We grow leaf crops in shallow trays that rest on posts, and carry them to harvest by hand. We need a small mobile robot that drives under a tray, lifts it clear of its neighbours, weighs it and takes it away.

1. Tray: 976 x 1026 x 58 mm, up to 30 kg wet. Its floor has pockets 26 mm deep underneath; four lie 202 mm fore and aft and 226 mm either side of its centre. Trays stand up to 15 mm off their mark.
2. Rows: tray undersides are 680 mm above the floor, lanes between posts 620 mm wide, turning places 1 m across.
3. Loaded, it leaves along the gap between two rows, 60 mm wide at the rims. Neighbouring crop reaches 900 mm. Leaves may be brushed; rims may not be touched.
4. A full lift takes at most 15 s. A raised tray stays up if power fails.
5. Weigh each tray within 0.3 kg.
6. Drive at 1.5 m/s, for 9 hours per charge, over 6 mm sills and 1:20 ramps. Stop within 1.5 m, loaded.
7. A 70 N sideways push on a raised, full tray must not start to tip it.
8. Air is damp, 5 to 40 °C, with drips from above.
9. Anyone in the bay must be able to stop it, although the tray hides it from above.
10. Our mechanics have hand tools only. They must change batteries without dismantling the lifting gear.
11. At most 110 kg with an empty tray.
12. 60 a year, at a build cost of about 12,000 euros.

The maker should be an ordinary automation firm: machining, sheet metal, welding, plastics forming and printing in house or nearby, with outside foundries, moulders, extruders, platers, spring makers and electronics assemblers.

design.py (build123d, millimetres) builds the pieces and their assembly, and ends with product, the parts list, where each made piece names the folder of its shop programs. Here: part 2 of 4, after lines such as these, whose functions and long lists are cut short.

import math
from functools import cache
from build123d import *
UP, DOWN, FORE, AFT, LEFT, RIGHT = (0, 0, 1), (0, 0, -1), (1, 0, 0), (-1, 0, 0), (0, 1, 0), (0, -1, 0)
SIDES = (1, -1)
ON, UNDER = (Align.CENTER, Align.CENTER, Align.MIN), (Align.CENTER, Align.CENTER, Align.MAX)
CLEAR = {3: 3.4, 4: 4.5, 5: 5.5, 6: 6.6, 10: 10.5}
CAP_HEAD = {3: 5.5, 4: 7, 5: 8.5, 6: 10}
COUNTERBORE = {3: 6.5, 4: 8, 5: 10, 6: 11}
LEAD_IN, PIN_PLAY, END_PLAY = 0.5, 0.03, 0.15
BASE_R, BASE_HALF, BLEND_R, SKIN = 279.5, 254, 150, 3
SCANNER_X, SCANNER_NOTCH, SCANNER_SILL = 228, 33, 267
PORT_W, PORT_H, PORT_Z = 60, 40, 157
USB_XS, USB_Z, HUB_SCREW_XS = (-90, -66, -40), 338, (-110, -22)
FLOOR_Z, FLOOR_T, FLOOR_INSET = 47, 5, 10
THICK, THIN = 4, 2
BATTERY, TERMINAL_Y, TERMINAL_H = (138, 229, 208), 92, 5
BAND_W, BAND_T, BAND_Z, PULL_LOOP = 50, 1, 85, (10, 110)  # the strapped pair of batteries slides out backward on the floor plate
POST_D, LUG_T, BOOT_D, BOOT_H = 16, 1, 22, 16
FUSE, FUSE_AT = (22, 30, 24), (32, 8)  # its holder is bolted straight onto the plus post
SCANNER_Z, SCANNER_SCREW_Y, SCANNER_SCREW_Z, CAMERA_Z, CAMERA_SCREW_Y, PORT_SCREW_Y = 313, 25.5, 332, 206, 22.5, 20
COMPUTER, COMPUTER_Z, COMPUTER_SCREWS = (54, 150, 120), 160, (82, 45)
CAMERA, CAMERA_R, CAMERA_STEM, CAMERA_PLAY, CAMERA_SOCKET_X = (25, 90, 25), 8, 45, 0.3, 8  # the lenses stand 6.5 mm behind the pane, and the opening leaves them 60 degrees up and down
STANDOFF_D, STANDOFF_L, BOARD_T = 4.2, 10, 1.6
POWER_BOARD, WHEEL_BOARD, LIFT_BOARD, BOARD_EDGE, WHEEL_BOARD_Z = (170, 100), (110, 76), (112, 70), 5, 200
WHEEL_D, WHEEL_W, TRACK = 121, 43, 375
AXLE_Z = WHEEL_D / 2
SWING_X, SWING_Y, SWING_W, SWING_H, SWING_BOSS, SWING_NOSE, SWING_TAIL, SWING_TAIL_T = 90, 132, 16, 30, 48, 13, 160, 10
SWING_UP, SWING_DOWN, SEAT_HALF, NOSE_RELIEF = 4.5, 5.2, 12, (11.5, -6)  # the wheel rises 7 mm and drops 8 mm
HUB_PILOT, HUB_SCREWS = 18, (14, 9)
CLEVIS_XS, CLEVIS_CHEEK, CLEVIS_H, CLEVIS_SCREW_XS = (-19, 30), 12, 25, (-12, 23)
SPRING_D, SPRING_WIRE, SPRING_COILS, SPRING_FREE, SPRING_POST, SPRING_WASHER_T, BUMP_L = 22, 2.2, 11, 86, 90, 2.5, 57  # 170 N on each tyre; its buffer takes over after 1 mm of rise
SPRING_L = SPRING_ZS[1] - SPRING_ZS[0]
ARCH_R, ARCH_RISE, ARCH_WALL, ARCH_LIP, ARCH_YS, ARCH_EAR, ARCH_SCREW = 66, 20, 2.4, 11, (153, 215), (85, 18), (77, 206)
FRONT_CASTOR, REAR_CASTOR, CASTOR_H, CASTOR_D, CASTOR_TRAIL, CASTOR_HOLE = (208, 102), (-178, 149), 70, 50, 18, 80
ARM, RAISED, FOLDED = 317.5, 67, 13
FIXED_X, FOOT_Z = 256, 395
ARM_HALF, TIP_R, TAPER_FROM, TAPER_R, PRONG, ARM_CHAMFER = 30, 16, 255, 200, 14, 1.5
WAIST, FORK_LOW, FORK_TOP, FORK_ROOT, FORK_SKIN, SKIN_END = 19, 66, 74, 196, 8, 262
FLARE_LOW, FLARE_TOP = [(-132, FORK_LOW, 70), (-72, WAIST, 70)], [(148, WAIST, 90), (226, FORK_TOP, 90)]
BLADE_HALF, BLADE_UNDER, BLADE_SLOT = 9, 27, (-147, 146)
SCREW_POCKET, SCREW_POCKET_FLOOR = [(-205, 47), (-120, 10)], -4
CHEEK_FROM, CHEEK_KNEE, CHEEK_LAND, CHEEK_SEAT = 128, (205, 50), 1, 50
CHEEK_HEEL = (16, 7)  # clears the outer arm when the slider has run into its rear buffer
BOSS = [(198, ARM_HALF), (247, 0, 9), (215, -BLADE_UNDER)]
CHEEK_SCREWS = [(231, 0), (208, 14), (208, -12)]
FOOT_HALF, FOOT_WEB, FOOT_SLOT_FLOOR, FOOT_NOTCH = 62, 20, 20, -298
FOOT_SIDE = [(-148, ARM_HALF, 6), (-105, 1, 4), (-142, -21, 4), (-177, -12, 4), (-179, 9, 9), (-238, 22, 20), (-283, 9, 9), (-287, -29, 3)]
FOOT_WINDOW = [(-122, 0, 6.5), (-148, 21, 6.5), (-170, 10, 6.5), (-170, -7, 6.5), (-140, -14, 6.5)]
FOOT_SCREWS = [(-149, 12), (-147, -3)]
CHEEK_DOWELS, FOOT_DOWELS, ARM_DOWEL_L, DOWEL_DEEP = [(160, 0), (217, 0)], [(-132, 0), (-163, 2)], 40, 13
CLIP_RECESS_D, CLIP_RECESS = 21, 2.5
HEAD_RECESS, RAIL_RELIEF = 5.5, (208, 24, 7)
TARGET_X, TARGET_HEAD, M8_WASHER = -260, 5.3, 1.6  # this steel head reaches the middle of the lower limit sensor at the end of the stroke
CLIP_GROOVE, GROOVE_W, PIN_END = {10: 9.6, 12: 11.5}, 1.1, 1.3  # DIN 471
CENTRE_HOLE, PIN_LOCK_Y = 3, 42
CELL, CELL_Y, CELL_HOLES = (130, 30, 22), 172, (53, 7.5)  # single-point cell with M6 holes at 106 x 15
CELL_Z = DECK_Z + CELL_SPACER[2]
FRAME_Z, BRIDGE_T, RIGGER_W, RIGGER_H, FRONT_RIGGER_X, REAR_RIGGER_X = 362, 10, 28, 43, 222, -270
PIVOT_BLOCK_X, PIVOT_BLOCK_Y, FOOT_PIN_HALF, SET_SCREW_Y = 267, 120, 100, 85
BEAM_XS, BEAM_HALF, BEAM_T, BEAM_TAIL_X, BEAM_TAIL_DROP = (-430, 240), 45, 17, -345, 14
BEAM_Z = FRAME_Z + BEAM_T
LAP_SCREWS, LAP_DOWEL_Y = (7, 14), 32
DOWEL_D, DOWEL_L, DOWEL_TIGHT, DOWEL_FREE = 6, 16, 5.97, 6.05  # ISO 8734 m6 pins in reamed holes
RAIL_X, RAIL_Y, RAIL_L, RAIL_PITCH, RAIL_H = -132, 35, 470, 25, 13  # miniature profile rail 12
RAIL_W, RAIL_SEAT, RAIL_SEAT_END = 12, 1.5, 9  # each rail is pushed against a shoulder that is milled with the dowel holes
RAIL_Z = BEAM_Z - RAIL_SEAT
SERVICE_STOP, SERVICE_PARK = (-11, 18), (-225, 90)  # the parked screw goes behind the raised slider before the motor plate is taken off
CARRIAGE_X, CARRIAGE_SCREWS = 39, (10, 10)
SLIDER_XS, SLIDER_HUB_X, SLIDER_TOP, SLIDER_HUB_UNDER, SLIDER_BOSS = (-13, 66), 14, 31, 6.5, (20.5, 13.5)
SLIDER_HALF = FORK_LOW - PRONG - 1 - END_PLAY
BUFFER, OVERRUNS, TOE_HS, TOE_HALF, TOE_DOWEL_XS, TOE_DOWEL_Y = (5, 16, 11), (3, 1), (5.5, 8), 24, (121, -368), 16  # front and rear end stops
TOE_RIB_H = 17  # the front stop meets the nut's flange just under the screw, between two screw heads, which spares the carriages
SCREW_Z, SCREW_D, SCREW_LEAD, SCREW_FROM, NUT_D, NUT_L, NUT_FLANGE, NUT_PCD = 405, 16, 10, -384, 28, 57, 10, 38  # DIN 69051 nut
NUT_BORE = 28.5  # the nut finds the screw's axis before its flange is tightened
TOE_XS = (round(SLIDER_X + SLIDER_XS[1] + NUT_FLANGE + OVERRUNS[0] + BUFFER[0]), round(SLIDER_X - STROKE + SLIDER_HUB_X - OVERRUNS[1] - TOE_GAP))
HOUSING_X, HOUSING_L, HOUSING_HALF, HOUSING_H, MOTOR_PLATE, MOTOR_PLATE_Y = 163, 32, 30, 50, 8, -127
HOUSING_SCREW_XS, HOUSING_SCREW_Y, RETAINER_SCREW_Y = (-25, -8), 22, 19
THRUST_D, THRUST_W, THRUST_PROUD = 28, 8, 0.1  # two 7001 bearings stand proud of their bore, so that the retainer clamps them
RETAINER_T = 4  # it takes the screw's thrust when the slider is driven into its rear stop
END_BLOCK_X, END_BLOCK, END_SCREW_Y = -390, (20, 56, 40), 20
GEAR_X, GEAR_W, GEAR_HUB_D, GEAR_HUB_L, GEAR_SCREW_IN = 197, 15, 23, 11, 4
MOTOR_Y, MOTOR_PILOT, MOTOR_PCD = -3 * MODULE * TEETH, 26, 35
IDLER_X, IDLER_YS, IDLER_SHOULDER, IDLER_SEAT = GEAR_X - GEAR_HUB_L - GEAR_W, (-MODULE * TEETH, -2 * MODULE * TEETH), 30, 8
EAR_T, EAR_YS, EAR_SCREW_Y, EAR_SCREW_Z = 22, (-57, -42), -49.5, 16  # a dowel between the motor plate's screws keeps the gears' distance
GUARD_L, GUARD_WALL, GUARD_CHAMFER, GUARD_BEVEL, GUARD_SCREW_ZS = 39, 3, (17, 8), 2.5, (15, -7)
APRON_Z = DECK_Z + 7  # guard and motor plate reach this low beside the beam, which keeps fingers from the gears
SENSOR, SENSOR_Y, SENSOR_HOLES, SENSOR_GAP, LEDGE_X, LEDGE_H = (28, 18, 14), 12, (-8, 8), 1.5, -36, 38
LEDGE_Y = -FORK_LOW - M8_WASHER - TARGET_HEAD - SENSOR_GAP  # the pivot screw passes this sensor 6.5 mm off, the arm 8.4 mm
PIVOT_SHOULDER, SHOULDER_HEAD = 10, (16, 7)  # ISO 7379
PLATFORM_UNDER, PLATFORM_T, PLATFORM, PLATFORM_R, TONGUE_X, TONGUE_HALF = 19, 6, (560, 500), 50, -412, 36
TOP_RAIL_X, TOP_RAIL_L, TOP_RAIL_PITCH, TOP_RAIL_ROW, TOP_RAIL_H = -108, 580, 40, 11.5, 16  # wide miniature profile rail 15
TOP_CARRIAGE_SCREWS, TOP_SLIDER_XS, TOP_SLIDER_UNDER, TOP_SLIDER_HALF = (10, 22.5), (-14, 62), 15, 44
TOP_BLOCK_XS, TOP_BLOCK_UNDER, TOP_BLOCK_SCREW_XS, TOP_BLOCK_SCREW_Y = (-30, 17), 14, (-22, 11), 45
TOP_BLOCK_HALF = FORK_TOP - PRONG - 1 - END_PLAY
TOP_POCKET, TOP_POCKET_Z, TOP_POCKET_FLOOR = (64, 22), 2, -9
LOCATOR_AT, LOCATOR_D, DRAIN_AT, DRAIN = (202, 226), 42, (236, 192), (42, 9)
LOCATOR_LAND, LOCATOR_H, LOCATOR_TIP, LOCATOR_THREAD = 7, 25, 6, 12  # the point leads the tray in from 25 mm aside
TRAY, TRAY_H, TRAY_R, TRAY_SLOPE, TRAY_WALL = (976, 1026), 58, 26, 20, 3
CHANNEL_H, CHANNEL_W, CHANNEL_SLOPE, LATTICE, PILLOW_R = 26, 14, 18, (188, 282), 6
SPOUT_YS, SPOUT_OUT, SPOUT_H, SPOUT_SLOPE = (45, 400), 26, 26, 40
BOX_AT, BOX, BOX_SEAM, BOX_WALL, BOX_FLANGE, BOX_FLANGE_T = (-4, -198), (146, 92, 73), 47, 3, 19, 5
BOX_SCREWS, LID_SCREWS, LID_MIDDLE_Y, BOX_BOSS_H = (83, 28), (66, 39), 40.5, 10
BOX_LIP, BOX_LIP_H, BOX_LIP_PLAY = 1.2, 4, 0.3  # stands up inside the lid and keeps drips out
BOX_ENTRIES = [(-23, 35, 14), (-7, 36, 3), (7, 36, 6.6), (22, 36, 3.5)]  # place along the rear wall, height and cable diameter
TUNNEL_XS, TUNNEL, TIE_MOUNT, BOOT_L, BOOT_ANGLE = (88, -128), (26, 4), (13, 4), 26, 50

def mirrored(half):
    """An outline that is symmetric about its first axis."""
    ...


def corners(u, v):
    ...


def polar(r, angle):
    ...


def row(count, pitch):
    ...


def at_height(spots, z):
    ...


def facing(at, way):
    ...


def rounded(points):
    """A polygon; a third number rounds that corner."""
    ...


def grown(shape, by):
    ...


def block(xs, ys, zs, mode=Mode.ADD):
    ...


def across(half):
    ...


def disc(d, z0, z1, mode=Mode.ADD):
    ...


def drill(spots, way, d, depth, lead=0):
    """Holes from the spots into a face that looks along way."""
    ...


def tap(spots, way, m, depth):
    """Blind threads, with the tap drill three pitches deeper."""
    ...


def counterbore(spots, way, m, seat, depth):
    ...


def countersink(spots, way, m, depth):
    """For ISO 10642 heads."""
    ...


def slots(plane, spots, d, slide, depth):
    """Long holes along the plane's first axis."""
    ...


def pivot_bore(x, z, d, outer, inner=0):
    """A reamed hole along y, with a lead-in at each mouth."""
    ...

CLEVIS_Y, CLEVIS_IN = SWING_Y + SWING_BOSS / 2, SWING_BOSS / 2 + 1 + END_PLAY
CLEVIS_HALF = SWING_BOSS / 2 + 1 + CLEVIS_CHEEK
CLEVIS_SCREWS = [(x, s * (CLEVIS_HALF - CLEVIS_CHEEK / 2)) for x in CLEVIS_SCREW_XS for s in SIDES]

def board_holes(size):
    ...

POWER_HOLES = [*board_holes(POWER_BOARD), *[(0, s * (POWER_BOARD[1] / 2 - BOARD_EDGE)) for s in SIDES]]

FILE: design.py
def arch_body(r, depth, lip=ARCH_LIP):
    """A half round on two legs, drawn in at its inner end."""
    with BuildPart() as body:
        with BuildSketch(Plane.XZ.offset(-ARCH_YS[0])):
            SlotCenterToCenter(2 * ARCH_RISE, 2 * r, rotation=90)
        extrude(amount=-depth)
        if lip:
            chamfer(body.edges().group_by(Axis.Y)[0], lip)
        split(bisect_by=Plane.XY)
    return body.part


def make_wheel_arch():
    """It keeps what the tyre throws up out of the base."""
    depth = ARCH_YS[1] - ARCH_YS[0]
    with BuildPart() as arch:
        add(arch_body(ARCH_R + ARCH_WALL, depth))
        block(across(ARCH_EAR[0]), (ARCH_YS[1] - ARCH_EAR[1], ARCH_YS[1]), (0, THICK))
        add(arch_body(ARCH_R, depth - ARCH_WALL), mode=Mode.SUBTRACT)
        add(arch_body(ARCH_R - ARCH_LIP + 1, ARCH_LIP, 0), mode=Mode.SUBTRACT)
        drill([(e * ARCH_SCREW[0], ARCH_SCREW[1]) for e in SIDES], DOWN, CLEAR[5] + 0.5, THICK)
    return arch.part


def make_clevis():
    """The back of its throat stops the swing arm at the top of its travel."""
    under = AXLE_Z - FLOOR_Z
    throat = round(SWING_NOSE / math.cos(math.radians(SWING_UP)) + (CLEVIS_H - under) * math.tan(math.radians(SWING_UP)), 1)
    with BuildPart() as clevis:
        with BuildSketch(Plane.XY.offset(-under)):
            add(rounded(mirrored([(x, CLEVIS_HALF, 3) for x in CLEVIS_XS])))
            add(rounded(mirrored([(CLEVIS_XS[0], CLEVIS_IN), (throat + 4, CLEVIS_IN, 3.5), (throat + 4, CLEVIS_IN - 9, 3.5), (throat, CLEVIS_IN - 9)])), mode=Mode.SUBTRACT)
        extrude(amount=CLEVIS_H)
        pivot_bore(0, 0, 10, CLEVIS_HALF)
        drill([(x, y, -under) for x, y in CLEVIS_SCREWS], DOWN, CLEAR[5], CLEVIS_H)
    return clevis.part


def make_wheel_spring():
    with BuildPart() as spring:  # the room that its coils take
        disc(SPRING_D, 0, SPRING_L)
        disc(SPRING_D - 2 * SPRING_WIRE, 0, SPRING_L, Mode.SUBTRACT)
    return spring.part


def pin_half(grip):
    return grip + END_PLAY + GROOVE_W + PIN_END


def centre_holes(half):
    with Locations(*[facing((0, 0, s * half), (0, 0, -s)) for s in SIDES]):
        Cone(CENTRE_HOLE / 2, 0, CENTRE_HOLE / 2, align=ON, mode=Mode.SUBTRACT)


def grooved_pin(d, grip):
    """A ground pin along z with a circlip groove just outside grip at each end."""
    with BuildPart() as pin:
        Cylinder((d - PIN_PLAY) / 2, 2 * pin_half(grip))
        chamfer(pin.edges().filter_by(GeomType.CIRCLE), LEAD_IN)
        for s in SIDES:
            zs = s * (grip + END_PLAY), s * (grip + END_PLAY + GROOVE_W)
            disc(d + 1, *zs, Mode.SUBTRACT)
            disc(CLIP_GROOVE[d], *zs)
        centre_holes(pin_half(grip))
    return pin.part


def make_swing_pin():
    return grooved_pin(10, CLEVIS_HALF)


def circuit_board(size, holes):
    with BuildPart() as board:
        Box(*size, BOARD_T, align=ON)
        drill(holes, DOWN, 3.2, BOARD_T)
    return board.part


def make_power_board():
    return circuit_board(POWER_BOARD, POWER_HOLES)


def make_wheel_board():
    return circuit_board(WHEEL_BOARD, board_holes(WHEEL_BOARD))


def make_lift_board():
    return circuit_board(LIFT_BOARD, board_holes(LIFT_BOARD))


# ---------------------------------------------------------------- lift frame

RIGGER_SCREWS = [(0, s * CELL_Y + v) for s in SIDES for v in across(CELL_HOLES[1])]
RAIL_HOLES = row(19, RAIL_PITCH)
RAIL_SCREWS = [(RAIL_X + x, s * RAIL_Y) for s in SIDES for x in RAIL_HOLES[::2]]
LAP_FEET = [(x + u, v) for x in (FRONT_RIGGER_X, REAR_RIGGER_X) for u, v in corners(*LAP_SCREWS)]
HOUSING_FEET = [(HOUSING_X + x, s * HOUSING_SCREW_Y) for x in HOUSING_SCREW_XS for s in SIDES]
END_FEET = [(END_BLOCK_X, s * END_SCREW_Y) for s in SIDES]
NUT_SCREWS = [polar(NUT_PCD / 2, 45 + 90 * k) for k in range(4)]
MOTOR_SCREWS = [polar(MOTOR_PCD / 2, 45 + 90 * k) for k in range(4)]
FOOT_GAP, REAR_GAP = FOOT_HALF + 1 + END_PLAY, FORK_LOW + 3


def outrigger(gap):
    """A cross bar that hangs from two load cells and dips under the beam."""
    block(across(RIGGER_W / 2), across(CELL_Y + CELL[1] / 2), (0, RIGGER_H))
    block(across(2 * RIGGER_W), across(gap), (BRIDGE_T, RIGGER_H), Mode.SUBTRACT)
    for s in SIDES:
        block(across(RIGGER_W), (s * (CELL_Y - CELL[1] / 2 - 3), s * BASE_R), (0, CELL_Z + CELL[2] - FRAME_Z), Mode.SUBTRACT)
    counterbore([(x, y, RIGGER_H) for x, y in RIGGER_SCREWS], UP, 6, 7, RIGGER_H)
    drill(corners(*LAP_SCREWS), DOWN, 5, BRIDGE_T)


def make_front_outrigger():
    x = FIXED_X - FRONT_RIGGER_X
    with BuildPart() as bar:
        extrude(rounded(mirrored([(0, PIVOT_BLOCK_Y + 20), (RIGGER_W / 2, PIVOT_BLOCK_Y + 20), (RIGGER_W / 2, PIVOT_BLOCK_Y, 10), (PIVOT_BLOCK_X - FRONT_RIGGER_X, PIVOT_BLOCK_Y, 3)])), RIGGER_H)
        outrigger(FOOT_GAP)
        pivot_bore(x, FOOT_Z - FRAME_Z, 10, PIVOT_BLOCK_Y)
        drill([(x, s * SET_SCREW_Y, RIGGER_H) for s in SIDES], UP, 4, RIGGER_H + FRAME_Z - FOOT_Z)
        drill([(0, s * LAP_DOWEL_Y, BRIDGE_T) for s in SIDES], UP, DOWEL_TIGHT, BRIDGE_T, LEAD_IN)
    return bar.part


def make_rear_outrigger():
    back, end, outer = -RIGGER_W / 2, LEDGE_X - SENSOR[0] / 2, LEDGE_Y - SENSOR[1]
    with BuildPart() as bar:
        extrude(rounded([(0, LEDGE_Y + 20), (back, LEDGE_Y + 20), (back, LEDGE_Y, 9), (end, LEDGE_Y, 2), (end, outer, 2), (back, outer, 9), (back, outer - 20), (0, outer - 20)]), LEDGE_H)
        outrigger(REAR_GAP)
        tap([(LEDGE_X + u, LEDGE_Y - SENSOR_Y, LEDGE_H) for u in SENSOR_HOLES], UP, 3, 7)
    return bar.part


def make_beam():
    lap = RIGGER_W / 2 + 0.2
    with BuildPart() as beam:
        extrude(rounded(mirrored([(x, BEAM_HALF, 3) for x in BEAM_XS])), -BEAM_T - BEAM_TAIL_DROP)
        block((BEAM_TAIL_X, BEAM_XS[1]), across(BEAM_HALF), (-BEAM_T, -BEAM_T - BEAM_TAIL_DROP), Mode.SUBTRACT)
        for xs in ((REAR_RIGGER_X - lap, REAR_RIGGER_X + lap), (FRONT_RIGGER_X - lap, BEAM_XS[1])):
            block(xs, across(BEAM_HALF), (-BEAM_T, BRIDGE_T - BEAM_T), Mode.SUBTRACT)
        for x in TUNNEL_XS:
            block((x - TUNNEL[0] / 2, x + TUNNEL[0] / 2), across(BEAM_HALF), (-BEAM_T, TUNNEL[1] - BEAM_T), Mode.SUBTRACT)
        for s in SIDES:
            ends, shoulder = [RAIL_X + u for u in across(RAIL_L / 2 + RAIL_SEAT_END)], s * (RAIL_Y - RAIL_W / 2)
            extrude(rounded([*[(x, shoulder, 8.5) for x in ends], *[(x, s * BEAM_HALF) for x in ends[::-1]]]), -RAIL_SEAT, mode=Mode.SUBTRACT)
        tap(at_height(RAIL_SCREWS, -RAIL_SEAT), UP, 3, 7)
        tap([SERVICE_STOP], UP, 6, 10)
        countersink(LAP_FEET, UP, 5, BEAM_T)
        drill([(FRONT_RIGGER_X, s * LAP_DOWEL_Y) for s in SIDES], UP, DOWEL_FREE, BEAM_T, LEAD_IN)
        drill([(x, s * TOE_DOWEL_Y) for x in TOE_DOWEL_XS for s in SIDES], UP, DOWEL_TIGHT, BEAM_T + BEAM_TAIL_DROP, LEAD_IN)
        drill(HOUSING_FEET + END_FEET, UP, CLEAR[5], BEAM_T)
        drill([(x, y, -11) for x, y in HOUSING_FEET + END_FEET], UP, COUNTERBORE[5], BEAM_T + BEAM_TAIL_DROP)
    return beam.part


SLIDER_SCREWS = [(CARRIAGE_X + u, s * RAIL_Y + v) for s in SIDES for u, v in corners(*CARRIAGE_SCREWS)]
SLIDER_UNDER = RAIL_Z + RAIL_H - FOOT_Z
SLIDER_SEAT = SLIDER_UNDER + 22


def make_lower_slider():
    z = SCREW_Z - FOOT_Z
    with BuildPart() as slider:
        block(SLIDER_XS, across(SLIDER_HALF), (SLIDER_UNDER, SLIDER_TOP))
        block((SLIDER_XS[0], SLIDER_HUB_X - 5), across(SLIDER_HALF), (-SLIDER_HUB_UNDER, 0))
        extrude(rounded(mirrored([(0, RAIL_Y), (SLIDER_HUB_X - 5, RAIL_Y), (SLIDER_HUB_X - 5, SLIDER_BOSS[0], 6.5), (SLIDER_XS[1], SLIDER_BOSS[0])])), -SLIDER_HUB_UNDER)
        block((SLIDER_HUB_X, SLIDER_XS[1]), across(SLIDER_BOSS[0]), (-SLIDER_BOSS[1], 0))
        drill([(SLIDER_XS[1], 0, z)], FORE, SCREW_D + 4, SLIDER_XS[1] - SLIDER_XS[0])
        drill([(SLIDER_XS[1], 0, z)], FORE, NUT_BORE, NUT_L - NUT_FLANGE + 1, LEAD_IN)
        tap([(SLIDER_XS[1], u, z + v) for u, v in NUT_SCREWS], FORE, 5, 11)
        counterbore([(x, y, SLIDER_TOP) for x, y in SLIDER_SCREWS], UP, 3, SLIDER_TOP - SLIDER_SEAT, SLIDER_TOP - SLIDER_UNDER)
        for s in SIDES:
            tap([(0, s * SLIDER_HALF, 0)], (0, s, 0), 8, 15)
    return slider.part


EAR_SCREWS = [(EAR_SCREW_Y, z) for z in across(EAR_SCREW_Z)]


def make_drive_housing():
    """Its origin is on the screw's axis, in the front face. Its dowelled toe takes the screw's thrust, and a rib on it stops the nut."""
    under, back, toe, ear = BEAM_Z - SCREW_Z, -MOTOR_PLATE - EAR_T, TOE_XS[0] - HOUSING_X, EAR_YS[0]
    with BuildPart() as housing:
        extrude(Plane.XY.offset(under) * rounded([(0, HOUSING_HALF), (back, HOUSING_HALF), (toe, TOE_HALF, 3), (toe, -TOE_HALF, 3), (back, -HOUSING_HALF, 8.5), (back, ear, 2), (0, ear)]), HOUSING_H)
        block((toe, -HOUSING_L), across(ear), (under + TOE_HS[0], HOUSING_H), Mode.SUBTRACT)
        extrude(Plane.XY.offset(under) * rounded(mirrored([(toe, BUFFER[1] / 2), (-HOUSING_L, BUFFER[1] / 2, 8.5), (-HOUSING_L, TOE_HALF), (back, TOE_HALF)])), TOE_RIB_H)
        block((-MOTOR_PLATE, 0), EAR_YS, across(HOUSING_H), Mode.SUBTRACT)
        drill([(-MOTOR_PLATE, y, z) for y, z in EAR_SCREWS], FORE, CLEAR[6], EAR_T)
        drill([(-MOTOR_PLATE, EAR_SCREW_Y, 0)], FORE, DOWEL_TIGHT, EAR_T, LEAD_IN)
        drill([(0, IDLER_YS[0], 0)], FORE, 10, IDLER_SEAT, LEAD_IN)
        tap([(-IDLER_SEAT, IDLER_YS[0], 0)], FORE, 8, 14)
        drill([(0, 0, 0)], FORE, THRUST_D - 4, HOUSING_L + 1)
        drill([(0, 0, 0)], FORE, THRUST_D, 2 * THRUST_W - THRUST_PROUD, LEAD_IN)
        tap([(0, s * RETAINER_SCREW_Y, 0) for s in SIDES], FORE, 4, 11)
        tap([(x - HOUSING_X, y, under) for x, y in HOUSING_FEET], DOWN, 5, 10)
        drill([(TOE_DOWEL_XS[0] - HOUSING_X, s * TOE_DOWEL_Y, under) for s in SIDES], DOWN, DOWEL_FREE, TOE_HS[0], LEAD_IN)
        tap([(-MOTOR_PLATE / 2, HOUSING_HALF, z) for z in GUARD_SCREW_ZS], LEFT, 3, 6)
    return housing.part


def make_motor_plate():
    """It shares the drive housing's origin."""
    under, low, inner = BEAM_Z - SCREW_Z + 1, APRON_Z - SCREW_Z, EAR_YS[1] - 0.6
    top, knee = under - 1 + HOUSING_H, -BEAM_HALF - 6
    with BuildPart() as plate:
        extrude(Plane.YZ * rounded([(inner, top), (MOTOR_PLATE_Y, top), (MOTOR_PLATE_Y, low), (knee, low, 2), (knee, under, 6.5), (inner, under)]), -MOTOR_PLATE)
        drill([(-MOTOR_PLATE, MOTOR_Y, 0)], AFT, MOTOR_PILOT, MOTOR_PLATE, LEAD_IN)
        drill([(0, MOTOR_Y + u, v) for u, v in MOTOR_SCREWS], FORE, CLEAR[4], MOTOR_PLATE)
        drill([(0, y, z) for y, z in EAR_SCREWS], FORE, 6, MOTOR_PLATE)
        drill([(-MOTOR_PLATE, EAR_SCREW_Y, 0)], AFT, DOWEL_FREE, MOTOR_PLATE, LEAD_IN)
        drill([(0, IDLER_YS[1], 0)], FORE, 10, MOTOR_PLATE, LEAD_IN)
        tap([(-MOTOR_PLATE / 2, MOTOR_PLATE_Y, z) for z in GUARD_SCREW_ZS], RIGHT, 3, 6)
    return plate.part


def make_bearing_retainer():
    with BuildPart() as plate:
        with BuildSketch():
            RectangleRounded(2 * RETAINER_SCREW_Y + 12, 36, 10)
            Circle((THRUST_D - 4) / 2, mode=Mode.SUBTRACT)
        extrude(amount=RETAINER_T)
        drill([(s * RETAINER_SCREW_Y, 0) for s in SIDES], DOWN, CLEAR[4], RETAINER_T)
    return plate.part


def make_gear_guard():
    """Open below, so that it lifts off when the gears are greased."""
    under, low = BEAM_Z - SCREW_Z + 1, APRON_Z - SCREW_Z
    top, width = under - 1 + HOUSING_H, HOUSING_HALF - MOTOR_PLATE_Y
    side = [(-MOTOR_PLATE, low), (GUARD_L, low), (GUARD_L, top - GUARD_CHAMFER[1], 3), (GUARD_L - GUARD_CHAMFER[0], top, 3), (-MOTOR_PLATE, top)]
    room = [(0, low), (GUARD_L - THIN, low), (GUARD_L - THIN, top - GUARD_CHAMFER[1] - 1.5), (GUARD_L - GUARD_CHAMFER[0] - 0.5, top - THIN), (0, top - THIN)]
    with BuildPart() as guard:
        extrude(Plane.XZ.offset(-HOUSING_HALF - GUARD_WALL) * rounded(side), width + 2 * GUARD_WALL)
        chamfer([e for e in guard.edges().filter_by(Axis.Y, reverse=True) if e.center().X > 0 and e.center().Z > low + 1], GUARD_BEVEL)
        extrude(Plane.XZ.offset(-HOUSING_HALF) * rounded(room), width, mode=Mode.SUBTRACT)
        block((-MOTOR_PLATE, 0), (MOTOR_PLATE_Y, HOUSING_HALF), (low, top), Mode.SUBTRACT)
        block((-MOTOR_PLATE, GUARD_L), across(BEAM_HALF + 2), (low, under), Mode.SUBTRACT)
        drill([(-MOTOR_PLATE / 2, HOUSING_HALF + GUARD_WALL, z) for z in GUARD_SCREW_ZS], LEFT, CLEAR[3], width + 2 * GUARD_WALL)
    return guard.part


def make_end_block():
    """Two pads on its face stop the slider when the lift lies folded, and its dowelled toe takes the thrust."""
    under = BEAM_Z - SCREW_Z
    with BuildPart() as support:
        block(across(END_BLOCK[0] / 2), across(END_BLOCK[1] / 2), (under, under + END_BLOCK[2]))
        chamfer(support.edges().filter_by(Axis.X).group_by(Axis.Z)[-1], 6)
        block((0, TOE_XS[1] - END_BLOCK_X), across(END_BLOCK[1] / 2), (under, under + TOE_HS[1]))
        drill([(TOE_DOWEL_XS[1] - END_BLOCK_X, s * TOE_DOWEL_Y, under) for s in SIDES], DOWN, DOWEL_FREE, TOE_HS[1], LEAD_IN)
        drill([(END_BLOCK[0] / 2, 0, 0)], FORE, 22, END_BLOCK[0], LEAD_IN)  # bearing 6900, free to slide
        drill([(-END_BLOCK[0] / 2, 0, 0)], AFT, 22, 1, LEAD_IN)
        tap([(0, s * END_SCREW_Y, under) for s in SIDES], DOWN, 5, 10)
    return support.part


# ---------------------------------------------------------------- scissor: x along an arm from the centre pivot, z up when it lies folded

def tip(end, top, under):
    """The corners of an arm's tapering end, which is round about its pivot."""
    def nose(half):
        lean = math.atan2(half, ARM - TAPER_FROM) - math.asin(TIP_R / math.hypot(half, ARM - TAPER_FROM))
        return half - (ARM + TIP_R - TAPER_FROM) * math.tan(lean)
    r = TIP_R - 0.5
    return [(end * TAPER_FROM, top, TAPER_R), (end * (ARM + TIP_R), nose(top), r), (end * (ARM + TIP_R), -nose(under), r), (end * TAPER_FROM, -under, TAPER_R)]


REACH = ARM + TIP_R + 1


def chamfered(outline, half):
    """An outline drawn out to both sides, with a chamfer round each face."""
    with BuildPart() as slab:
        extrude(outline, half, both=True)
        faces = slab.faces().sort_by(Axis((0, 0, 0), outline.face().normal_at()))
        chamfer(faces[0].edges() + faces[-1].edges(), ARM_CHAMFER)
    return slab.part


def outer_arm_plan():
    return rounded(mirrored([(-REACH, FORK_LOW), *FLARE_LOW, *FLARE_TOP, (REACH, FORK_TOP)]))


def arm_side(under=ARM_HALF):
    return Plane.XZ * rounded([*tip(1, ARM_HALF, under), *tip(-1, ARM_HALF, under)[::-1]])


def make_outer_arm():
    with BuildPart() as arm:
        for end, fork in ((1, FORK_TOP), (-1, FORK_LOW)):
            add(chamfered(arm_side(), fork).split(Plane((0, 0, 0), z_dir=(end, 0, 0))))
        add(chamfered(outer_arm_plan(), ARM_HALF), mode=Mode.INTERSECT)
        extrude(rounded(mirrored([(x, BLADE_HALF + 1 + END_PLAY, 9) for x in BLADE_SLOT])), ARM_HALF, both=True, mode=Mode.SUBTRACT)
        for end, fork in ((1, FORK_TOP), (-1, FORK_LOW)):
            inner = fork - PRONG
            extrude(rounded(mirrored([(end * SKIN_END, inner, 12), (end * REACH, inner)])), ARM_HALF, both=True, mode=Mode.SUBTRACT)
            root = [(FORK_ROOT, inner - 22, 9), (FLARE_TOP[1][0] + 2, inner, 40)] if end > 0 else [(-FORK_ROOT, inner, 12)]
            extrude(Plane.XY.offset(ARM_HALF - FORK_SKIN - (end > 0) * RAIL_RELIEF[2]) * rounded(mirrored([*root, (end * REACH, inner)])), -2 * ARM_HALF, mode=Mode.SUBTRACT)
        extrude(Plane.XY.offset(SCREW_POCKET_FLOOR) * rounded(mirrored(SCREW_POCKET)), -ARM_HALF, mode=Mode.SUBTRACT)
        extrude(Plane.XY.offset(ARM_HALF) * rounded(mirrored([(*RAIL_RELIEF[:2], 9), (SKIN_END + 1, RAIL_RELIEF[1])])), -RAIL_RELIEF[2], mode=Mode.SUBTRACT)
        pivot_bore(ARM, 0, 14, FORK_TOP)
        pivot_bore(-ARM, 0, 12, FORK_LOW - HEAD_RECESS)
        for s in SIDES:
            drill([(-ARM, s * FORK_LOW, 0)], (0, s, 0), 18, HEAD_RECESS)
            drill([(0, s * WAIST, 0)], (0, s, 0), CLIP_RECESS_D, CLIP_RECESS)
        pivot_bore(0, 0, 12, WAIST - CLIP_RECESS)
        drill([(TARGET_X, -FORK_LOW, 0)], RIGHT, 8, PRONG)
    return arm.part


def make_inner_arm():
    tail = [(-88, -BLADE_UNDER, 20), (-170, -8, 4), (-170, FOOT_SLOT_FLOOR, 2), (-124, FOOT_SLOT_FLOOR, 3.5), (-124, ARM_HALF - 3, 3.4), (-138, ARM_HALF - 3), (-138, ARM_HALF)]
    with BuildPart() as blade:
        extrude(Plane.XZ * rounded([*BOSS, *tail]), BLADE_HALF, both=True)
        pivot_bore(0, 0, 14, BLADE_HALF)
        drill([(x, BLADE_HALF, z) for x, z in CHEEK_SCREWS + FOOT_SCREWS], LEFT, CLEAR[6], 2 * BLADE_HALF)
        for x, z in CHEEK_DOWELS + FOOT_DOWELS:
            pivot_bore(x, z, DOWEL_TIGHT, BLADE_HALF)
    return blade.part


def cheek(s):
    """One half of the inner arm's upper fork."""
    flare = [(CHEEK_FROM, BLADE_HALF), (CHEEK_FROM, BLADE_HALF + CHEEK_LAND), (CHEEK_KNEE[0], FORK_LOW, CHEEK_KNEE[1]), (REACH, FORK_LOW), (REACH, BLADE_HALF)]
    heel = [(CHEEK_FROM + CHEEK_HEEL[0], -BLADE_UNDER), (CHEEK_FROM - CHEEK_HEEL[0], 2 * CHEEK_HEEL[1] - BLADE_UNDER)]
    extrude(rounded([(x, s * y, *r) for x, y, *r in flare]), ARM_HALF, both=True)
    add(chamfered(Plane.XZ * rounded([*heel, (CHEEK_FROM - CHEEK_HEEL[0], ARM_HALF), *tip(1, ARM_HALF, BLADE_UNDER)]), FORK_LOW), mode=Mode.INTERSECT)
    extrude(Plane.XZ * rounded([*BOSS, (REACH, -BLADE_UNDER), (REACH, ARM_HALF)]), FORK_LOW - PRONG, both=True, mode=Mode.SUBTRACT)
    pivot_bore(ARM, 0, 14, FORK_LOW, FORK_LOW - PRONG)
    drill([(x, s * BLADE_HALF, z) for x, z in CHEEK_DOWELS], (0, -s, 0), DOWEL_FREE, DOWEL_DEEP, LEAD_IN)
    drill([(x, s * BLADE_HALF, z) for x, z in CHEEK_DOWELS], (0, -s, 0), 5.8, DOWEL_DEEP + 1)


def make_right_cheek():
    with BuildPart() as part:
        cheek(1)
        counterbore([(x, FORK_LOW, z) for x, z in CHEEK_SCREWS], LEFT, 6, FORK_LOW - CHEEK_SEAT, FORK_LOW)
    return part.part


def make_left_cheek():
    with BuildPart() as part:
        cheek(-1)
        tap([(x, -BLADE_HALF, z) for x, z in CHEEK_SCREWS], LEFT, 6, 14)
    return part.part


def make_arm_foot():
    ear = [(-ARM + 10, -TIP_R, 12), (-ARM - TIP_R, -TIP_R, TIP_R - 0.5), (-ARM - TIP_R, TIP_R, TIP_R - 0.5), (-286, ARM_HALF, 30)]
    with BuildPart() as foot:
        extrude(Plane.XZ * rounded([*FOOT_SIDE, *ear]), FOOT_HALF, both=True)
        extrude(rounded(mirrored([(FOOT_NOTCH, FOOT_HALF - PRONG, 8.5), (-REACH, FOOT_HALF - PRONG)])), ARM_HALF, both=True, mode=Mode.SUBTRACT)
        block((-REACH, -260), across(FOOT_HALF - PRONG), (-ARM_HALF, 9), Mode.SUBTRACT)
        extrude(Plane.XY.offset(FOOT_SLOT_FLOOR) * rounded(mirrored([(-186, BLADE_HALF + 0.03, 6.5), (0, BLADE_HALF + 0.03)])), -2 * ARM_HALF, mode=Mode.SUBTRACT)
        for s in SIDES:
            extrude(Plane.XZ.offset(s * FOOT_WEB) * rounded(FOOT_WINDOW), s * FOOT_HALF, mode=Mode.SUBTRACT)
        drill([(x, FOOT_WEB, z) for x, z in FOOT_SCREWS], LEFT, CLEAR[6], FOOT_WEB)
        drill([(x, -FOOT_WEB, z) for x, z in FOOT_SCREWS], RIGHT, 6, FOOT_WEB)
        for x, z in FOOT_DOWELS:
            pivot_bore(x, z, DOWEL_FREE, FOOT_WEB)
        pivot_bore(-ARM, 0, 12, FOOT_HALF)
    return foot.part


def make_centre_pin():
    return grooved_pin(12, WAIST - CLIP_RECESS)


def make_top_pin():
    return grooved_pin(12, FORK_TOP)

def make_slider_pin():
    return grooved_pin(12, FORK_LOW)


def make_foot_pin():
    with BuildPart() as pin:
        Cylinder((10 - PIN_PLAY) / 2, 2 * FOOT_PIN_HALF)
        chamfer(pin.edges().filter_by(GeomType.CIRCLE), LEAD_IN)
        centre_holes(FOOT_PIN_HALF)
    return pin.part


# ---------------------------------------------------------------- platform and tray

TOP_RAIL_HOLES = row(15, TOP_RAIL_PITCH)
TOP_RAIL_SCREWS = [(TOP_RAIL_X + x, s * TOP_RAIL_ROW) for x in TOP_RAIL_HOLES[::2] for s in SIDES]
TOP_BLOCK_SCREWS = [(x, s * TOP_BLOCK_SCREW_Y) for x in TOP_BLOCK_SCREW_XS for s in SIDES]
TOP_SLIDER_SCREWS = [(CARRIAGE_X + u, v) for u, v in corners(*TOP_CARRIAGE_SCREWS)]
TOP_SLIDER_FACE = PLATFORM_UNDER - TOP_RAIL_H


def make_platform():
    x, y = PLATFORM[0] / 2, PLATFORM[1] / 2
    with BuildPart() as plate:
        with BuildSketch():
            add(rounded(mirrored([(x, y, PLATFORM_R), (-x, y, PLATFORM_R), (-x, TONGUE_HALF, 25), (TONGUE_X, TONGUE_HALF, 8)])))
            for u, v in corners(*DRAIN_AT):
                with Locations((u, v)):
                    SlotOverall(*DRAIN, rotation=-math.copysign(45, u * v), mode=Mode.SUBTRACT)
        extrude(amount=-PLATFORM_T)
        drill(TOP_RAIL_SCREWS, UP, 4, PLATFORM_T)
        countersink(at_height(corners(*LOCATOR_AT), -PLATFORM_T), DOWN, 5, PLATFORM_T)
        countersink([(FIXED_X + u, v) for u, v in TOP_BLOCK_SCREWS], UP, 5, PLATFORM_T)
    return plate.part


def make_top_block():
    with BuildPart() as part:
        block(TOP_BLOCK_XS, across(TOP_BLOCK_HALF), (-TOP_BLOCK_UNDER, PLATFORM_UNDER))
        pivot_bore(0, 0, 12, TOP_BLOCK_HALF)
        with BuildSketch(Plane.YZ.shift_origin((0, 0, TOP_POCKET_Z)).offset(TOP_POCKET_FLOOR)):
            RectangleRounded(*TOP_POCKET, 6.5)
        extrude(amount=TOP_BLOCK_XS[1] - TOP_POCKET_FLOOR, mode=Mode.SUBTRACT)
        drill([(0, PIN_LOCK_Y, -TOP_BLOCK_UNDER)], DOWN, 6, TOP_BLOCK_UNDER)
        tap([(x, y, PLATFORM_UNDER) for x, y in TOP_BLOCK_SCREWS], UP, 5, 11)
    return part.part


def make_upper_slider():
    with BuildPart() as slider:
        extrude(Plane.XY.offset(-TOP_SLIDER_UNDER) * rounded(mirrored([(TOP_SLIDER_XS[0], SLIDER_HALF, 2), (14, SLIDER_HALF, 4), (24, TOP_SLIDER_HALF, 9), (TOP_SLIDER_XS[1], TOP_SLIDER_HALF, 2)])), TOP_SLIDER_UNDER + 12)
        block(TOP_SLIDER_XS, across(23), (8.5, 12), Mode.SUBTRACT)
        block((10, TOP_SLIDER_XS[1]), across(SLIDER_HALF), (TOP_SLIDER_FACE, 12), Mode.SUBTRACT)
        pivot_bore(0, 0, 12, SLIDER_HALF)
        drill([(0, PIN_LOCK_Y, -TOP_SLIDER_UNDER)], DOWN, 6, TOP_SLIDER_UNDER)
        counterbore([(x, y, -TOP_SLIDER_UNDER) for x, y in TOP_SLIDER_SCREWS], DOWN, 4, 6, TOP_SLIDER_UNDER + TOP_SLIDER_FACE)
    return slider.part


def make_locator():
    with BuildPart() as cone:
        disc(LOCATOR_D, 0, LOCATOR_LAND)
        with Locations((0, 0, LOCATOR_LAND)):
            Cone(LOCATOR_D / 2, LOCATOR_TIP / 2, LOCATOR_H - LOCATOR_LAND, align=ON)
        tap([(0, 0, 0)], DOWN, 5, LOCATOR_THREAD)
    return cone.part


def pillow(points, wall):
    """The room under the tray's floor between its drain channels; wall grows it to the sheet's upper face."""
    lean = math.radians(CHANNEL_SLOPE)
    with BuildPart() as part:
        with BuildSketch(Plane.XY.offset(-1)) as foot:
            add(rounded(points))
            offset(amount=wall / math.cos(lean) - CHANNEL_W / 2, kind=Kind.INTERSECTION)
            fillet(foot.vertices(), 15 + wall / math.cos(lean))
        extrude(amount=CHANNEL_H + 1 + wall)
        draft(part.faces().filter_by(Plane.XY, reverse=True), Plane.XY.offset(-1), CHANNEL_SLOPE)
        fillet(part.edges().group_by(Axis.Z)[-1], PILLOW_R + wall)
    return part.part


def basin(size, depth, slope, r, wall, above):
    """A dish of that size at its rim, which lies on z = 0."""
    lean = math.radians(slope)
    inset = wall / math.cos(lean)
    with BuildPart() as part:
        with BuildSketch(Plane.XY.offset(wall - depth)):
            RectangleRounded(size[0] - 2 * inset, size[1] - 2 * inset, r - inset)
        extrude(amount=depth - wall + above)
        draft(part.faces().filter_by(Plane.XY, reverse=True), Plane.XY, -slope)
    return part.part


def tray_body(wall, above):
    """The tray filled to its rim: channels run in a diamond lattice, and along every second row of its crossings."""
    a, b = LATTICE[0] / 2, LATTICE[1] / 2
    diamond, half = pillow([(a, 0), (0, b), (-a, 0), (0, -b)], wall), pillow([(a, 0), (0, b), (-a, 0)], wall)
    with BuildPart() as body:
        with Locations((0, 0, TRAY_H)):
            add(basin(TRAY, TRAY_H, TRAY_SLOPE, TRAY_R, wall, above))
        with Locations((TRAY[0] / 2 + SPOUT_OUT - 60, sum(SPOUT_YS) / 2, TRAY_H)):
            add(basin((120, SPOUT_YS[1] - SPOUT_YS[0]), SPOUT_H, SPOUT_SLOPE, TRAY_R, wall, above))
        with Locations(*[(x, y) for x in row(6, 2 * a) for y in row(4, 2 * b)], *[(x, s * 4 * b) for x in row(5, 2 * a) for s in SIDES]):
            add(diamond, mode=Mode.SUBTRACT)
        with Locations(*[Pos(x, y) * Rot(0, 0, turn) for x in row(7, 2 * a) for y in row(3, 2 * b) for turn in (0, 180)]):
            add(half, mode=Mode.SUBTRACT)
    return body.part


def make_tray():
    with BuildPart() as tray:
        add(tray_body(0, 0))
        add(tray_body(TRAY_WALL, 1), mode=Mode.SUBTRACT)
    return tray.part


# ---------------------------------------------------------------- interface box

LID_HOLES = [*corners(*LID_SCREWS), *[(0, s * LID_MIDDLE_Y) for s in SIDES]]


def box_room(wider=0):
    x, y = BOX[0] / 2 - BOX_WALL, BOX[1] / 2 - BOX_WALL
    u, v, w = LID_SCREWS[0] - 5, LID_SCREWS[1] - 5, LID_MIDDLE_Y - 4.5
    return grown(rounded(mirrored([(x, v), (u, v, 4), (u, y), (5, y), (5, w, 4), (-5, w, 4), (-5, y), (-u, y), (-u, v, 4), (-x, v)])), wider)


def box_walls(height, room):
    with BuildSketch() as outside:
        RectangleRounded(BOX[0], BOX[1], 4)
    extrude(outside.sketch, height)
    extrude(Plane.XY.offset(room[0]) * box_room(), room[1] - room[0], mode=Mode.SUBTRACT)


def make_interface_box():
    with BuildPart() as box:
        with BuildSketch():
            RectangleRounded(BOX[0] + 2 * BOX_FLANGE, BOX[1] - 4, 5)
        extrude(amount=BOX_FLANGE_T)
        extrude(box_room(BOX_LIP), BOX_SEAM + BOX_LIP_H)
        box_walls(BOX_SEAM, (BOX_WALL, BOX_SEAM + BOX_LIP_H))
        with Locations(*board_holes(LIFT_BOARD)):
            Cylinder(4.5, BOX_BOSS_H, align=ON)
        drill([(x, y, BOX_BOSS_H) for x, y in board_holes(LIFT_BOARD)] + at_height(LID_HOLES, BOX_SEAM), UP, 4, 7.5)
        drill(corners(*BOX_SCREWS), DOWN, CLEAR[4], BOX_FLANGE_T)
        for y, z, d in BOX_ENTRIES:
            drill([(-BOX[0] / 2, y, z)], AFT, d + 3, BOX_WALL)
    return box.part


def make_box_lid():
    height = BOX[2] - BOX_SEAM
    with BuildPart() as lid:
        box_walls(height, (0, height - BOX_WALL))
        chamfer(lid.faces().sort_by(Axis.Z)[-1].outer_wire().edges(), 0.8)
        chamfer(lid.faces().sort_by(Axis.Z)[0].outer_wire().edges(), 0.4)
        extrude(box_room(BOX_LIP + BOX_LIP_PLAY), BOX_LIP_H + BOX_LIP_PLAY, mode=Mode.SUBTRACT)
        counterbore(at_height(LID_HOLES, height), UP, 3, 6, height)
    return lid.part



def hex_socket(across_flats, top, depth):
    with BuildSketch(Plane.XY.offset(top)) as key:
        RegularPolygon(across_flats / 2, 6, major_radius=False)
    extrude(key.sketch, -depth, mode=Mode.SUBTRACT)


@cache
def make_cap_screw(m, length):
    with BuildPart() as screw:
        disc(m, -length, 0)
        disc(CAP_HEAD[m], 0, m)
        hex_socket(max(m - 1, 2.5), m, m / 2)
    return screw.part


@cache
def make_sunk_screw(m, length):
    with BuildPart() as screw:
        disc(m, -length, 0)
        Cone(m / 2, 1.12 * m, 0.62 * m, align=UNDER)
        hex_socket((m + 1) / 2, 0, 0.4 * m)
    return screw.part


@cache
def make_button_screw(m, length):
    with BuildPart() as screw:
        disc(1.9 * m, 0, 0.55 * m)
        fillet(screw.edges().sort_by(Axis.Z)[-1], 0.5 * m)
        disc(m, -length, 0)
        hex_socket((m + 1) / 2, 0.55 * m, 0.35 * m)
    return screw.part


@cache
def make_set_screw(m, length):
    with BuildPart() as screw:
        disc(m, -length, 0)
        hex_socket(m / 2, 0, m / 2)
    return screw.part


def make_target_screw():
    with BuildPart() as bolt:
        with BuildSketch():
            RegularPolygon(13 / 2, 6, major_radius=False)
        extrude(amount=TARGET_HEAD)
        disc(8, -12, 0)
    return bolt.part


@cache
def make_shoulder_screw(length):
    with BuildPart() as screw:
        disc(8, -13, 0)
        disc(10 - PIN_PLAY, 0, length)
        disc(SHOULDER_HEAD[0], length, length + SHOULDER_HEAD[1])
        hex_socket(5, length + SHOULDER_HEAD[1], 4)
    return screw.part


@cache
def make_rod(d, z0, z1):
    with BuildPart() as rod:
        disc(d, z0, z1)
    return rod.part


@cache
def make_ring(outer, inner, z0, z1):
    with BuildPart() as ring:
        disc(outer, z0, z1)
        disc(inner, z0, z1, Mode.SUBTRACT)
    return ring.part


@cache
def make_nut(m, across_flats, height):
    with BuildPart() as nut:
        with BuildSketch():
            RegularPolygon(across_flats / 2, 6, major_radius=False)
            Circle(m / 2, mode=Mode.SUBTRACT)
        extrude(amount=height)
    return nut.part


@cache
def make_bush(d, length):
    with BuildPart() as bush:
        disc(d + 8, 0, 1)
        disc(d + 2, 1 - length, 0)
        disc(d, -length, 1, Mode.SUBTRACT)
    return bush.part


@cache
def make_circlip(d):
    r = CLIP_GROOVE[d] / 2
    with BuildPart() as clip:
        with BuildSketch():
            Circle(r + 2.1)
            with Locations(*[(r + 1.9, s * 2.2) for s in SIDES]):
                Circle(1.8)
                Circle(0.75, mode=Mode.SUBTRACT)
            Circle(r, mode=Mode.SUBTRACT)
            with Locations((d, 0)):
                Rectangle(2 * d, 1.2, mode=Mode.SUBTRACT)
        extrude(amount=1)
    return clip.part


@cache
def make_inner_ring(bore, outer, width):
    """With its balls."""
    with BuildPart() as ring:
        disc(bore + 0.3 * (outer - bore), 0, width)
        disc(bore + 0.8 * (outer - bore), width / 4, 3 * width / 4)
        disc(bore, 0, width, Mode.SUBTRACT)
    return ring.part


@cache
def make_outer_ring(bore, outer, width):
    """With its seals."""
    with BuildPart() as ring:
        disc(outer, 0, width)
        disc(bore + 0.7 * (outer - bore), 0, width, Mode.SUBTRACT)
        disc(outer, 0.4, width - 0.4)
        disc(bore + 0.3 * (outer - bore) + 0.06, 0, width, Mode.SUBTRACT)
        disc(bore + 0.8 * (outer - bore) + 0.06, width / 4 - 0.03, 3 * width / 4 + 0.03, Mode.SUBTRACT)
    return ring.part


# Hub motor, along z from the swing arm's face
HUB_FROM = (TRACK - WHEEL_W) / 2 - SWING_Y - SWING_W
HUB_RIM, HUB_STACK, HUB_GAP_D = 105, (HUB_FROM + 10, HUB_FROM + 31), 90
BRAKE_D, BRAKE_ZS, LINING_D, LINING_ZS = 84, (0.5, HUB_FROM - 0.5), 76, (12.5, 15)


def make_hub_stator():
    with BuildPart() as stator:
        disc(HUB_PILOT - PIN_PLAY, -SWING_W, 0)
        disc(40 - PIN_PLAY, 0, HUB_STACK[0])
        disc(44, HUB_FROM + 7.05, HUB_STACK[0])
        disc(HUB_GAP_D, *HUB_STACK)
        disc(19, HUB_STACK[1], HUB_STACK[1] + 1.95)
        disc(15 - PIN_PLAY, HUB_STACK[1], HUB_STACK[1] + 9)
        with Locations((0, 0, sum(HUB_STACK) / 2)), PolarLocations(HUB_GAP_D / 2, 27):
            Box(24, 2, HUB_STACK[1] - HUB_STACK[0], mode=Mode.SUBTRACT)
        drill(corners(*HUB_SCREWS), DOWN, 5, 11)
    return stator.part


def make_hub_rotor():
    with BuildPart() as rotor:
        disc(HUB_RIM, HUB_FROM, HUB_FROM + WHEEL_W)
        disc(52, HUB_FROM, HUB_STACK[0], Mode.SUBTRACT)
        disc(HUB_GAP_D + 7, HUB_STACK[0] - 2, HUB_STACK[1] + 2, Mode.SUBTRACT)
        disc(28, HUB_STACK[1], HUB_STACK[1] + 9.5, Mode.SUBTRACT)
    return rotor.part


def make_hub_brake():
    """Magnet, springs and pressure plates, keyed to the axle; without current they clamp the lining."""
    with BuildPart() as brake:
        disc(BRAKE_D, *BRAKE_ZS)
        disc(40, *BRAKE_ZS, Mode.SUBTRACT)
        disc(LINING_D + 1, LINING_ZS[0] - 0.15, LINING_ZS[1] + 0.15, Mode.SUBTRACT)
        disc(59, LINING_ZS[0], BRAKE_ZS[1], Mode.SUBTRACT)
    return brake.part


def make_hub_lining():
    with BuildPart() as lining:
        disc(LINING_D, *LINING_ZS)
        disc(58, LINING_ZS[0], HUB_FROM)
        disc(52, LINING_ZS[0], HUB_FROM, Mode.SUBTRACT)
    return lining.part


def make_tyre():
    with BuildPart() as tyre:
        disc(WHEEL_D, HUB_FROM, HUB_FROM + WHEEL_W)
        fillet(tyre.edges().filter_by(GeomType.CIRCLE), 5)
        disc(HUB_RIM, HUB_FROM, HUB_FROM + WHEEL_W, Mode.SUBTRACT)
    return tyre.part


CASTOR_AXLE = (-CASTOR_TRAIL, 0, CASTOR_D / 2 - CASTOR_H)


def make_castor_head():
    with BuildPart() as head:
        disc(10, 0, 20)
        disc(36, -4, 0)
        disc(12, -9, -4)
        disc(20, -11, -9)
    return head.part


def make_castor_fork():
    x, _, z = CASTOR_AXLE
    with BuildPart() as fork:
        disc(36, -8.95, -4.05)
        for s in SIDES:
            extrude(Plane.XZ.offset(s * 11) * rounded([(12, -6), (-12, -6), (x - 9, z - 6, 5), (x + 6, z - 6, 5), (12, -16)]), s * 2)
        with Locations(facing(CASTOR_AXLE, LEFT)):
            Cylinder(3, 28)
        disc(12.1, -9, -4, Mode.SUBTRACT)
    return fork.part


def make_castor_wheel():
    with BuildPart() as wheel:
        Cylinder(CASTOR_D / 2, 18)
        fillet(wheel.edges().filter_by(GeomType.CIRCLE), 4)
        Cylinder(8, 21.8)
        Hole(3.04)
    return wheel.part


def make_battery():
    with BuildPart() as battery:
        Box(*BATTERY, align=ON)
        fillet(battery.edges().filter_by(Axis.Z), 6)
        with Locations(*[(0, s * TERMINAL_Y, BATTERY[2]) for s in SIDES]):
            Cylinder(POST_D / 2, TERMINAL_H, align=ON)
        drill([(0, s * TERMINAL_Y, BATTERY[2] + TERMINAL_H) for s in SIDES], UP, 6, 12)
        block(across(40), across(48), (BATTERY[2] - 26, BATTERY[2]), Mode.SUBTRACT)  # a handle lies flush over a hollow for the fingers
        block(across(11), across(48), (BATTERY[2] - 6, BATTERY[2]))
    return battery.part


def make_battery_band():
    """It goes round both batteries, and has a loop at the back to pull them out by."""
    with BuildPart() as band:
        with BuildSketch():
            RectangleRounded(2 * (BATTERY[0] + BAND_T), BATTERY[1] + 2 * BAND_T, 6 + BAND_T)
            with Locations((-BATTERY[0] - PULL_LOOP[0] / 2, 0)):
                RectangleRounded(*PULL_LOOP, 4)
                RectangleRounded(PULL_LOOP[0] - 2 * BAND_T, PULL_LOOP[1] - 2 * BAND_T, 4 - BAND_T, mode=Mode.SUBTRACT)
            RectangleRounded(2 * BATTERY[0], BATTERY[1], 6, mode=Mode.SUBTRACT)
        extrude(amount=BAND_W)
    return band.part


def make_battery_fuse():
    """Its origin is on top of the post."""
    with BuildPart() as holder:
        block((-6, FUSE_AT[0]), across(6), (0, LUG_T))
        with Locations((*FUSE_AT, -TERMINAL_H)):
            add(make_plain_block(*FUSE, 3))
        disc(CLEAR[6], 0, LUG_T, Mode.SUBTRACT)
    return holder.part


def make_terminal_boot():
    """It clips onto the post; the lug leaves along x."""
    with BuildPart() as boot:
        disc(BOOT_D, 0, BOOT_H)
        block((0, 20), across(POST_D / 2 + 1), (0, BOOT_H - 3))
        disc(POST_D, 0, BOOT_H - 2, Mode.SUBTRACT)
        block((0, 20), across(POST_D / 2 - 1), (0, BOOT_H - 5), Mode.SUBTRACT)
    return boot.part


def make_computer():
    with BuildPart() as computer:
        block((0, -COMPUTER[0]), across(COMPUTER[1] / 2), across(COMPUTER[2] / 2))
        block((0, -THIN), across(COMPUTER_SCREWS[0] + 7), across(COMPUTER_SCREWS[1] + 8))
        with Locations(*[(-COMPUTER[0], y) for y in row(17, 8)]):
            Box(20, 5, COMPUTER[2], mode=Mode.SUBTRACT)
        drill([(0, y, z) for y, z in corners(*COMPUTER_SCREWS)], FORE, CLEAR[4], THIN)
    return computer.part


def make_scanner():
    with BuildPart() as scanner:
        Box(60, 60, 38, align=ON)
        fillet(scanner.edges().filter_by(Axis.Z).group_by(Axis.X)[-1], 8)
        drill([(-30, s * SCANNER_SCREW_Y, SCANNER_SCREW_Z - SCANNER_Z) for s in SIDES], AFT, 3, 5)
    return scanner.part


def make_scanner_window():
    with BuildPart() as hood:
        Cone(22, 27, SCANNER_Z - SCANNER_SILL - 1, align=UNDER)
        fillet(hood.edges().sort_by(Axis.Z)[0], 3)
    return hood.part


def make_depth_camera():
    with BuildPart() as camera:
        with BuildSketch(Plane.YZ):
            RectangleRounded(*CAMERA[1:], CAMERA_R)
        extrude(amount=CAMERA[0])
        drill([(CAMERA[0], y, 0) for y in (-32, -17, 10, 32)], FORE, 9, 0.6)
        drill([(0, s * CAMERA_SCREW_Y, 0) for s in SIDES], AFT, 3, 5)
    return camera.part


PORT_L, PORT_RECESS, CONTACT_Y, CONTACT_D = 80, 12, 11, 10


def make_charge_block():
    with BuildPart() as port:
        with BuildSketch(Plane.YZ):
            RectangleRounded(PORT_W - 2, PORT_H - 2, 3)
        extrude(amount=PORT_L)
        block((PORT_L - PORT_RECESS, PORT_L), across(PORT_W / 2 - 6), across(PORT_H / 2 - 5), Mode.SUBTRACT)
        drill([(PORT_L - PORT_RECESS, s * CONTACT_Y, 0) for s in SIDES], FORE, CONTACT_D, 10)
        drill([(0, s * PORT_SCREW_Y, 0) for s in SIDES], AFT, 4, 6)
    return port.part


@cache
def make_plain_block(x, y, z, r=1):
    with BuildPart() as part:
        Box(x, y, z, align=ON)
        fillet(part.edges().filter_by(Axis.Z), r)
    return part.part


@cache
def make_panel_body(d, collar, rise, behind):
    """The body of a button, switch or socket that a nut holds in one hole."""
    with BuildPart() as body:
        disc(d, -behind, 0)
        disc(collar, 0, rise)
    return body.part


def spindle(mode):
    disc(6, -4, 6, mode)
    disc(10, -7, -4, mode)


def make_rotary_switch():
    with BuildPart() as body:
        add(make_panel_body(22, 30, 6, 26))
        spindle(Mode.SUBTRACT)
    return body.part


def make_switch_knob():
    with BuildPart() as knob:
        with Locations((0, 0, 6)):
            add(make_plain_block(28, 7, 12, 3))
        spindle(Mode.ADD)
    return knob.part


def make_stop_head():
    with BuildPart() as head:
        disc(40, 17, 27)
        fillet(head.edges().sort_by(Axis.Z)[-1], 5)
        disc(18, 9, 17)
    return head.part


def make_usb_hub():
    middle = sum(HUB_SCREW_XS) / 2
    with BuildPart() as hub:
        block(across(HUB_SCREW_XS[1] - middle + 5), (0, THIN), across(8))
        block(across(38), (0, 26), across(10))
        drill([(x - middle, 0, 0) for x in HUB_SCREW_XS], RIGHT, CLEAR[3], THIN)
        for x, (w, h) in zip(USB_XS, [(12, 4.5), (12, 4.5), (4.5, 12)]):  # USB type A
            block((x - middle - w / 2, x - middle + w / 2), (0, 10), across(h / 2), Mode.SUBTRACT)
    return hub.part


def make_usb_plug(length, tail):
    with BuildPart() as plug:
        block(across(6), (0, 10), across(2.25))
        block(across(7.5), (-length, 0), across(3.5))
        if tail:
            block((-tail, 0), (-length, 7 - length), across(3.5))
    return plug.part


def make_load_cell():
    with BuildPart() as cell:
        Box(*CELL, align=ON)
        with BuildSketch(Plane.XZ.shift_origin((0, 0, CELL[2] / 2))):
            Rectangle(32, 9)
            with Locations((-16, 0), (16, 0)):
                Circle(7.5)
        extrude(amount=CELL[1], both=True, mode=Mode.SUBTRACT)
        drill(corners(*CELL_HOLES), DOWN, 6, CELL[2])
        drill([(-38, -CELL[1] / 2, CELL[2] / 2)], RIGHT, 13, 1)
    return cell.part


def rail(length, width, height, holes, m):
    Box(length, width, height, align=ON)
    for s in SIDES:
        block(across(length / 2), (s * (width / 2 - 1), s * width), (height - 4, height - 2), Mode.SUBTRACT)
    drill([(x, y, height) for x, y in holes], UP, m + 0.5, height)
    drill([(x, y, height) for x, y in holes], UP, 2 * m, 4.5)


def carriage(size, rail_w, rail_h, screws, m):
    block(across(size[0] / 2), across(size[1] / 2), (3.2, size[2]))
    block(across(size[0] / 2), across(rail_w / 2 + 0.03), (0, rail_h + 0.03), Mode.SUBTRACT)
    for s in SIDES:
        block(across(size[0] / 2), (s * (rail_w / 2 - 0.97), s * (rail_w / 2 + 1)), (rail_h - 3.97, rail_h - 2.03))
    drill([(x, y, size[2]) for x, y in corners(*screws)], UP, m, m + 0.7)


def make_lower_rail():
    with BuildPart() as part:
        rail(RAIL_L, RAIL_W, 8, [(x, 0) for x in RAIL_HOLES], 3)
    return part.part


def make_lower_carriage():
    with BuildPart() as part:
        carriage((45.4, 27, RAIL_H), RAIL_W, 8, CARRIAGE_SCREWS, 3)
    return part.part


def make_upper_rail():
    with BuildPart() as part:
        rail(TOP_RAIL_L, 42, 9.5, [(x, s * TOP_RAIL_ROW) for x in TOP_RAIL_HOLES for s in SIDES], 4)
    return part.part


def make_upper_carriage():
    with BuildPart() as part:
        carriage((54.8, 60, TOP_RAIL_H), 42, 9.5, TOP_CARRIAGE_SCREWS, 4)
        for e in SIDES:
            drill([(e * 27.4, s * 19, TOP_RAIL_H - 3.2) for s in SIDES], (e, 0, 0), 4.5, 1.5)
    return part.part


# The ball screw runs along z from the shoulder that its thrust bearings seat on
RETAINER_X = HOUSING_X + THRUST_PROUD
SHOULDER_X = RETAINER_X - 2 * THRUST_W
THREAD_ZS, LOCK_NUT_H, END_BEARING_W = (SCREW_FROM - SHOULDER_X, -8), 6, 6
KEY, KEY_L, KEY_SEAT, KEY_IN = 3, 16, 3.2, 9  # DIN 6885 A for a 10 mm shaft


def key_seat(end):
    """The floor of the keyway in a shaft that ends there."""
    return Plane((-KEY_SEAT, 0, end - KEY_IN), UP, AFT)


def keyway(end):
    slots(key_seat(end), [(0, 0)], KEY, KEY_L - KEY, KEY)


def make_gear_key():
    with BuildPart() as key:
        with BuildSketch():
            SlotOverall(KEY_L, KEY)
        extrude(amount=KEY)
        chamfer(key.faces().sort_by(Axis.Z)[0].edges() + key.faces().sort_by(Axis.Z)[-1].edges(), 0.2)
    return key.part


def make_ball_screw():
    end, far = GEAR_X - SHOULDER_X, THREAD_ZS[0] - END_BEARING_W
    with BuildPart() as screw:
        disc(SCREW_D, *THREAD_ZS)
        disc(15, THREAD_ZS[1], 0)
        disc(12, 0, 2 * THRUST_W + LOCK_NUT_H + 0.5)
        disc(10, 0, end)
        disc(10, far, 0)
        disc(CLIP_GROOVE[10], far - GROOVE_W, far)
        disc(10, far - 3, far - GROOVE_W)
        keyway(end)
    return screw.part


def make_ball_nut():
    with BuildPart() as nut:
        disc(48, 0, NUT_FLANGE)
        block(across(20), across(24), (0, NUT_FLANGE), Mode.INTERSECT)
        disc(NUT_D - PIN_PLAY, NUT_FLANGE - NUT_L, 0)
        disc(SCREW_D + 0.06, -NUT_L, NUT_FLANGE, Mode.SUBTRACT)
        drill([*NUT_SCREWS, (0, NUT_PCD / 2), (0, -NUT_PCD / 2)], DOWN, CLEAR[5], NUT_FLANGE)
    return nut.part
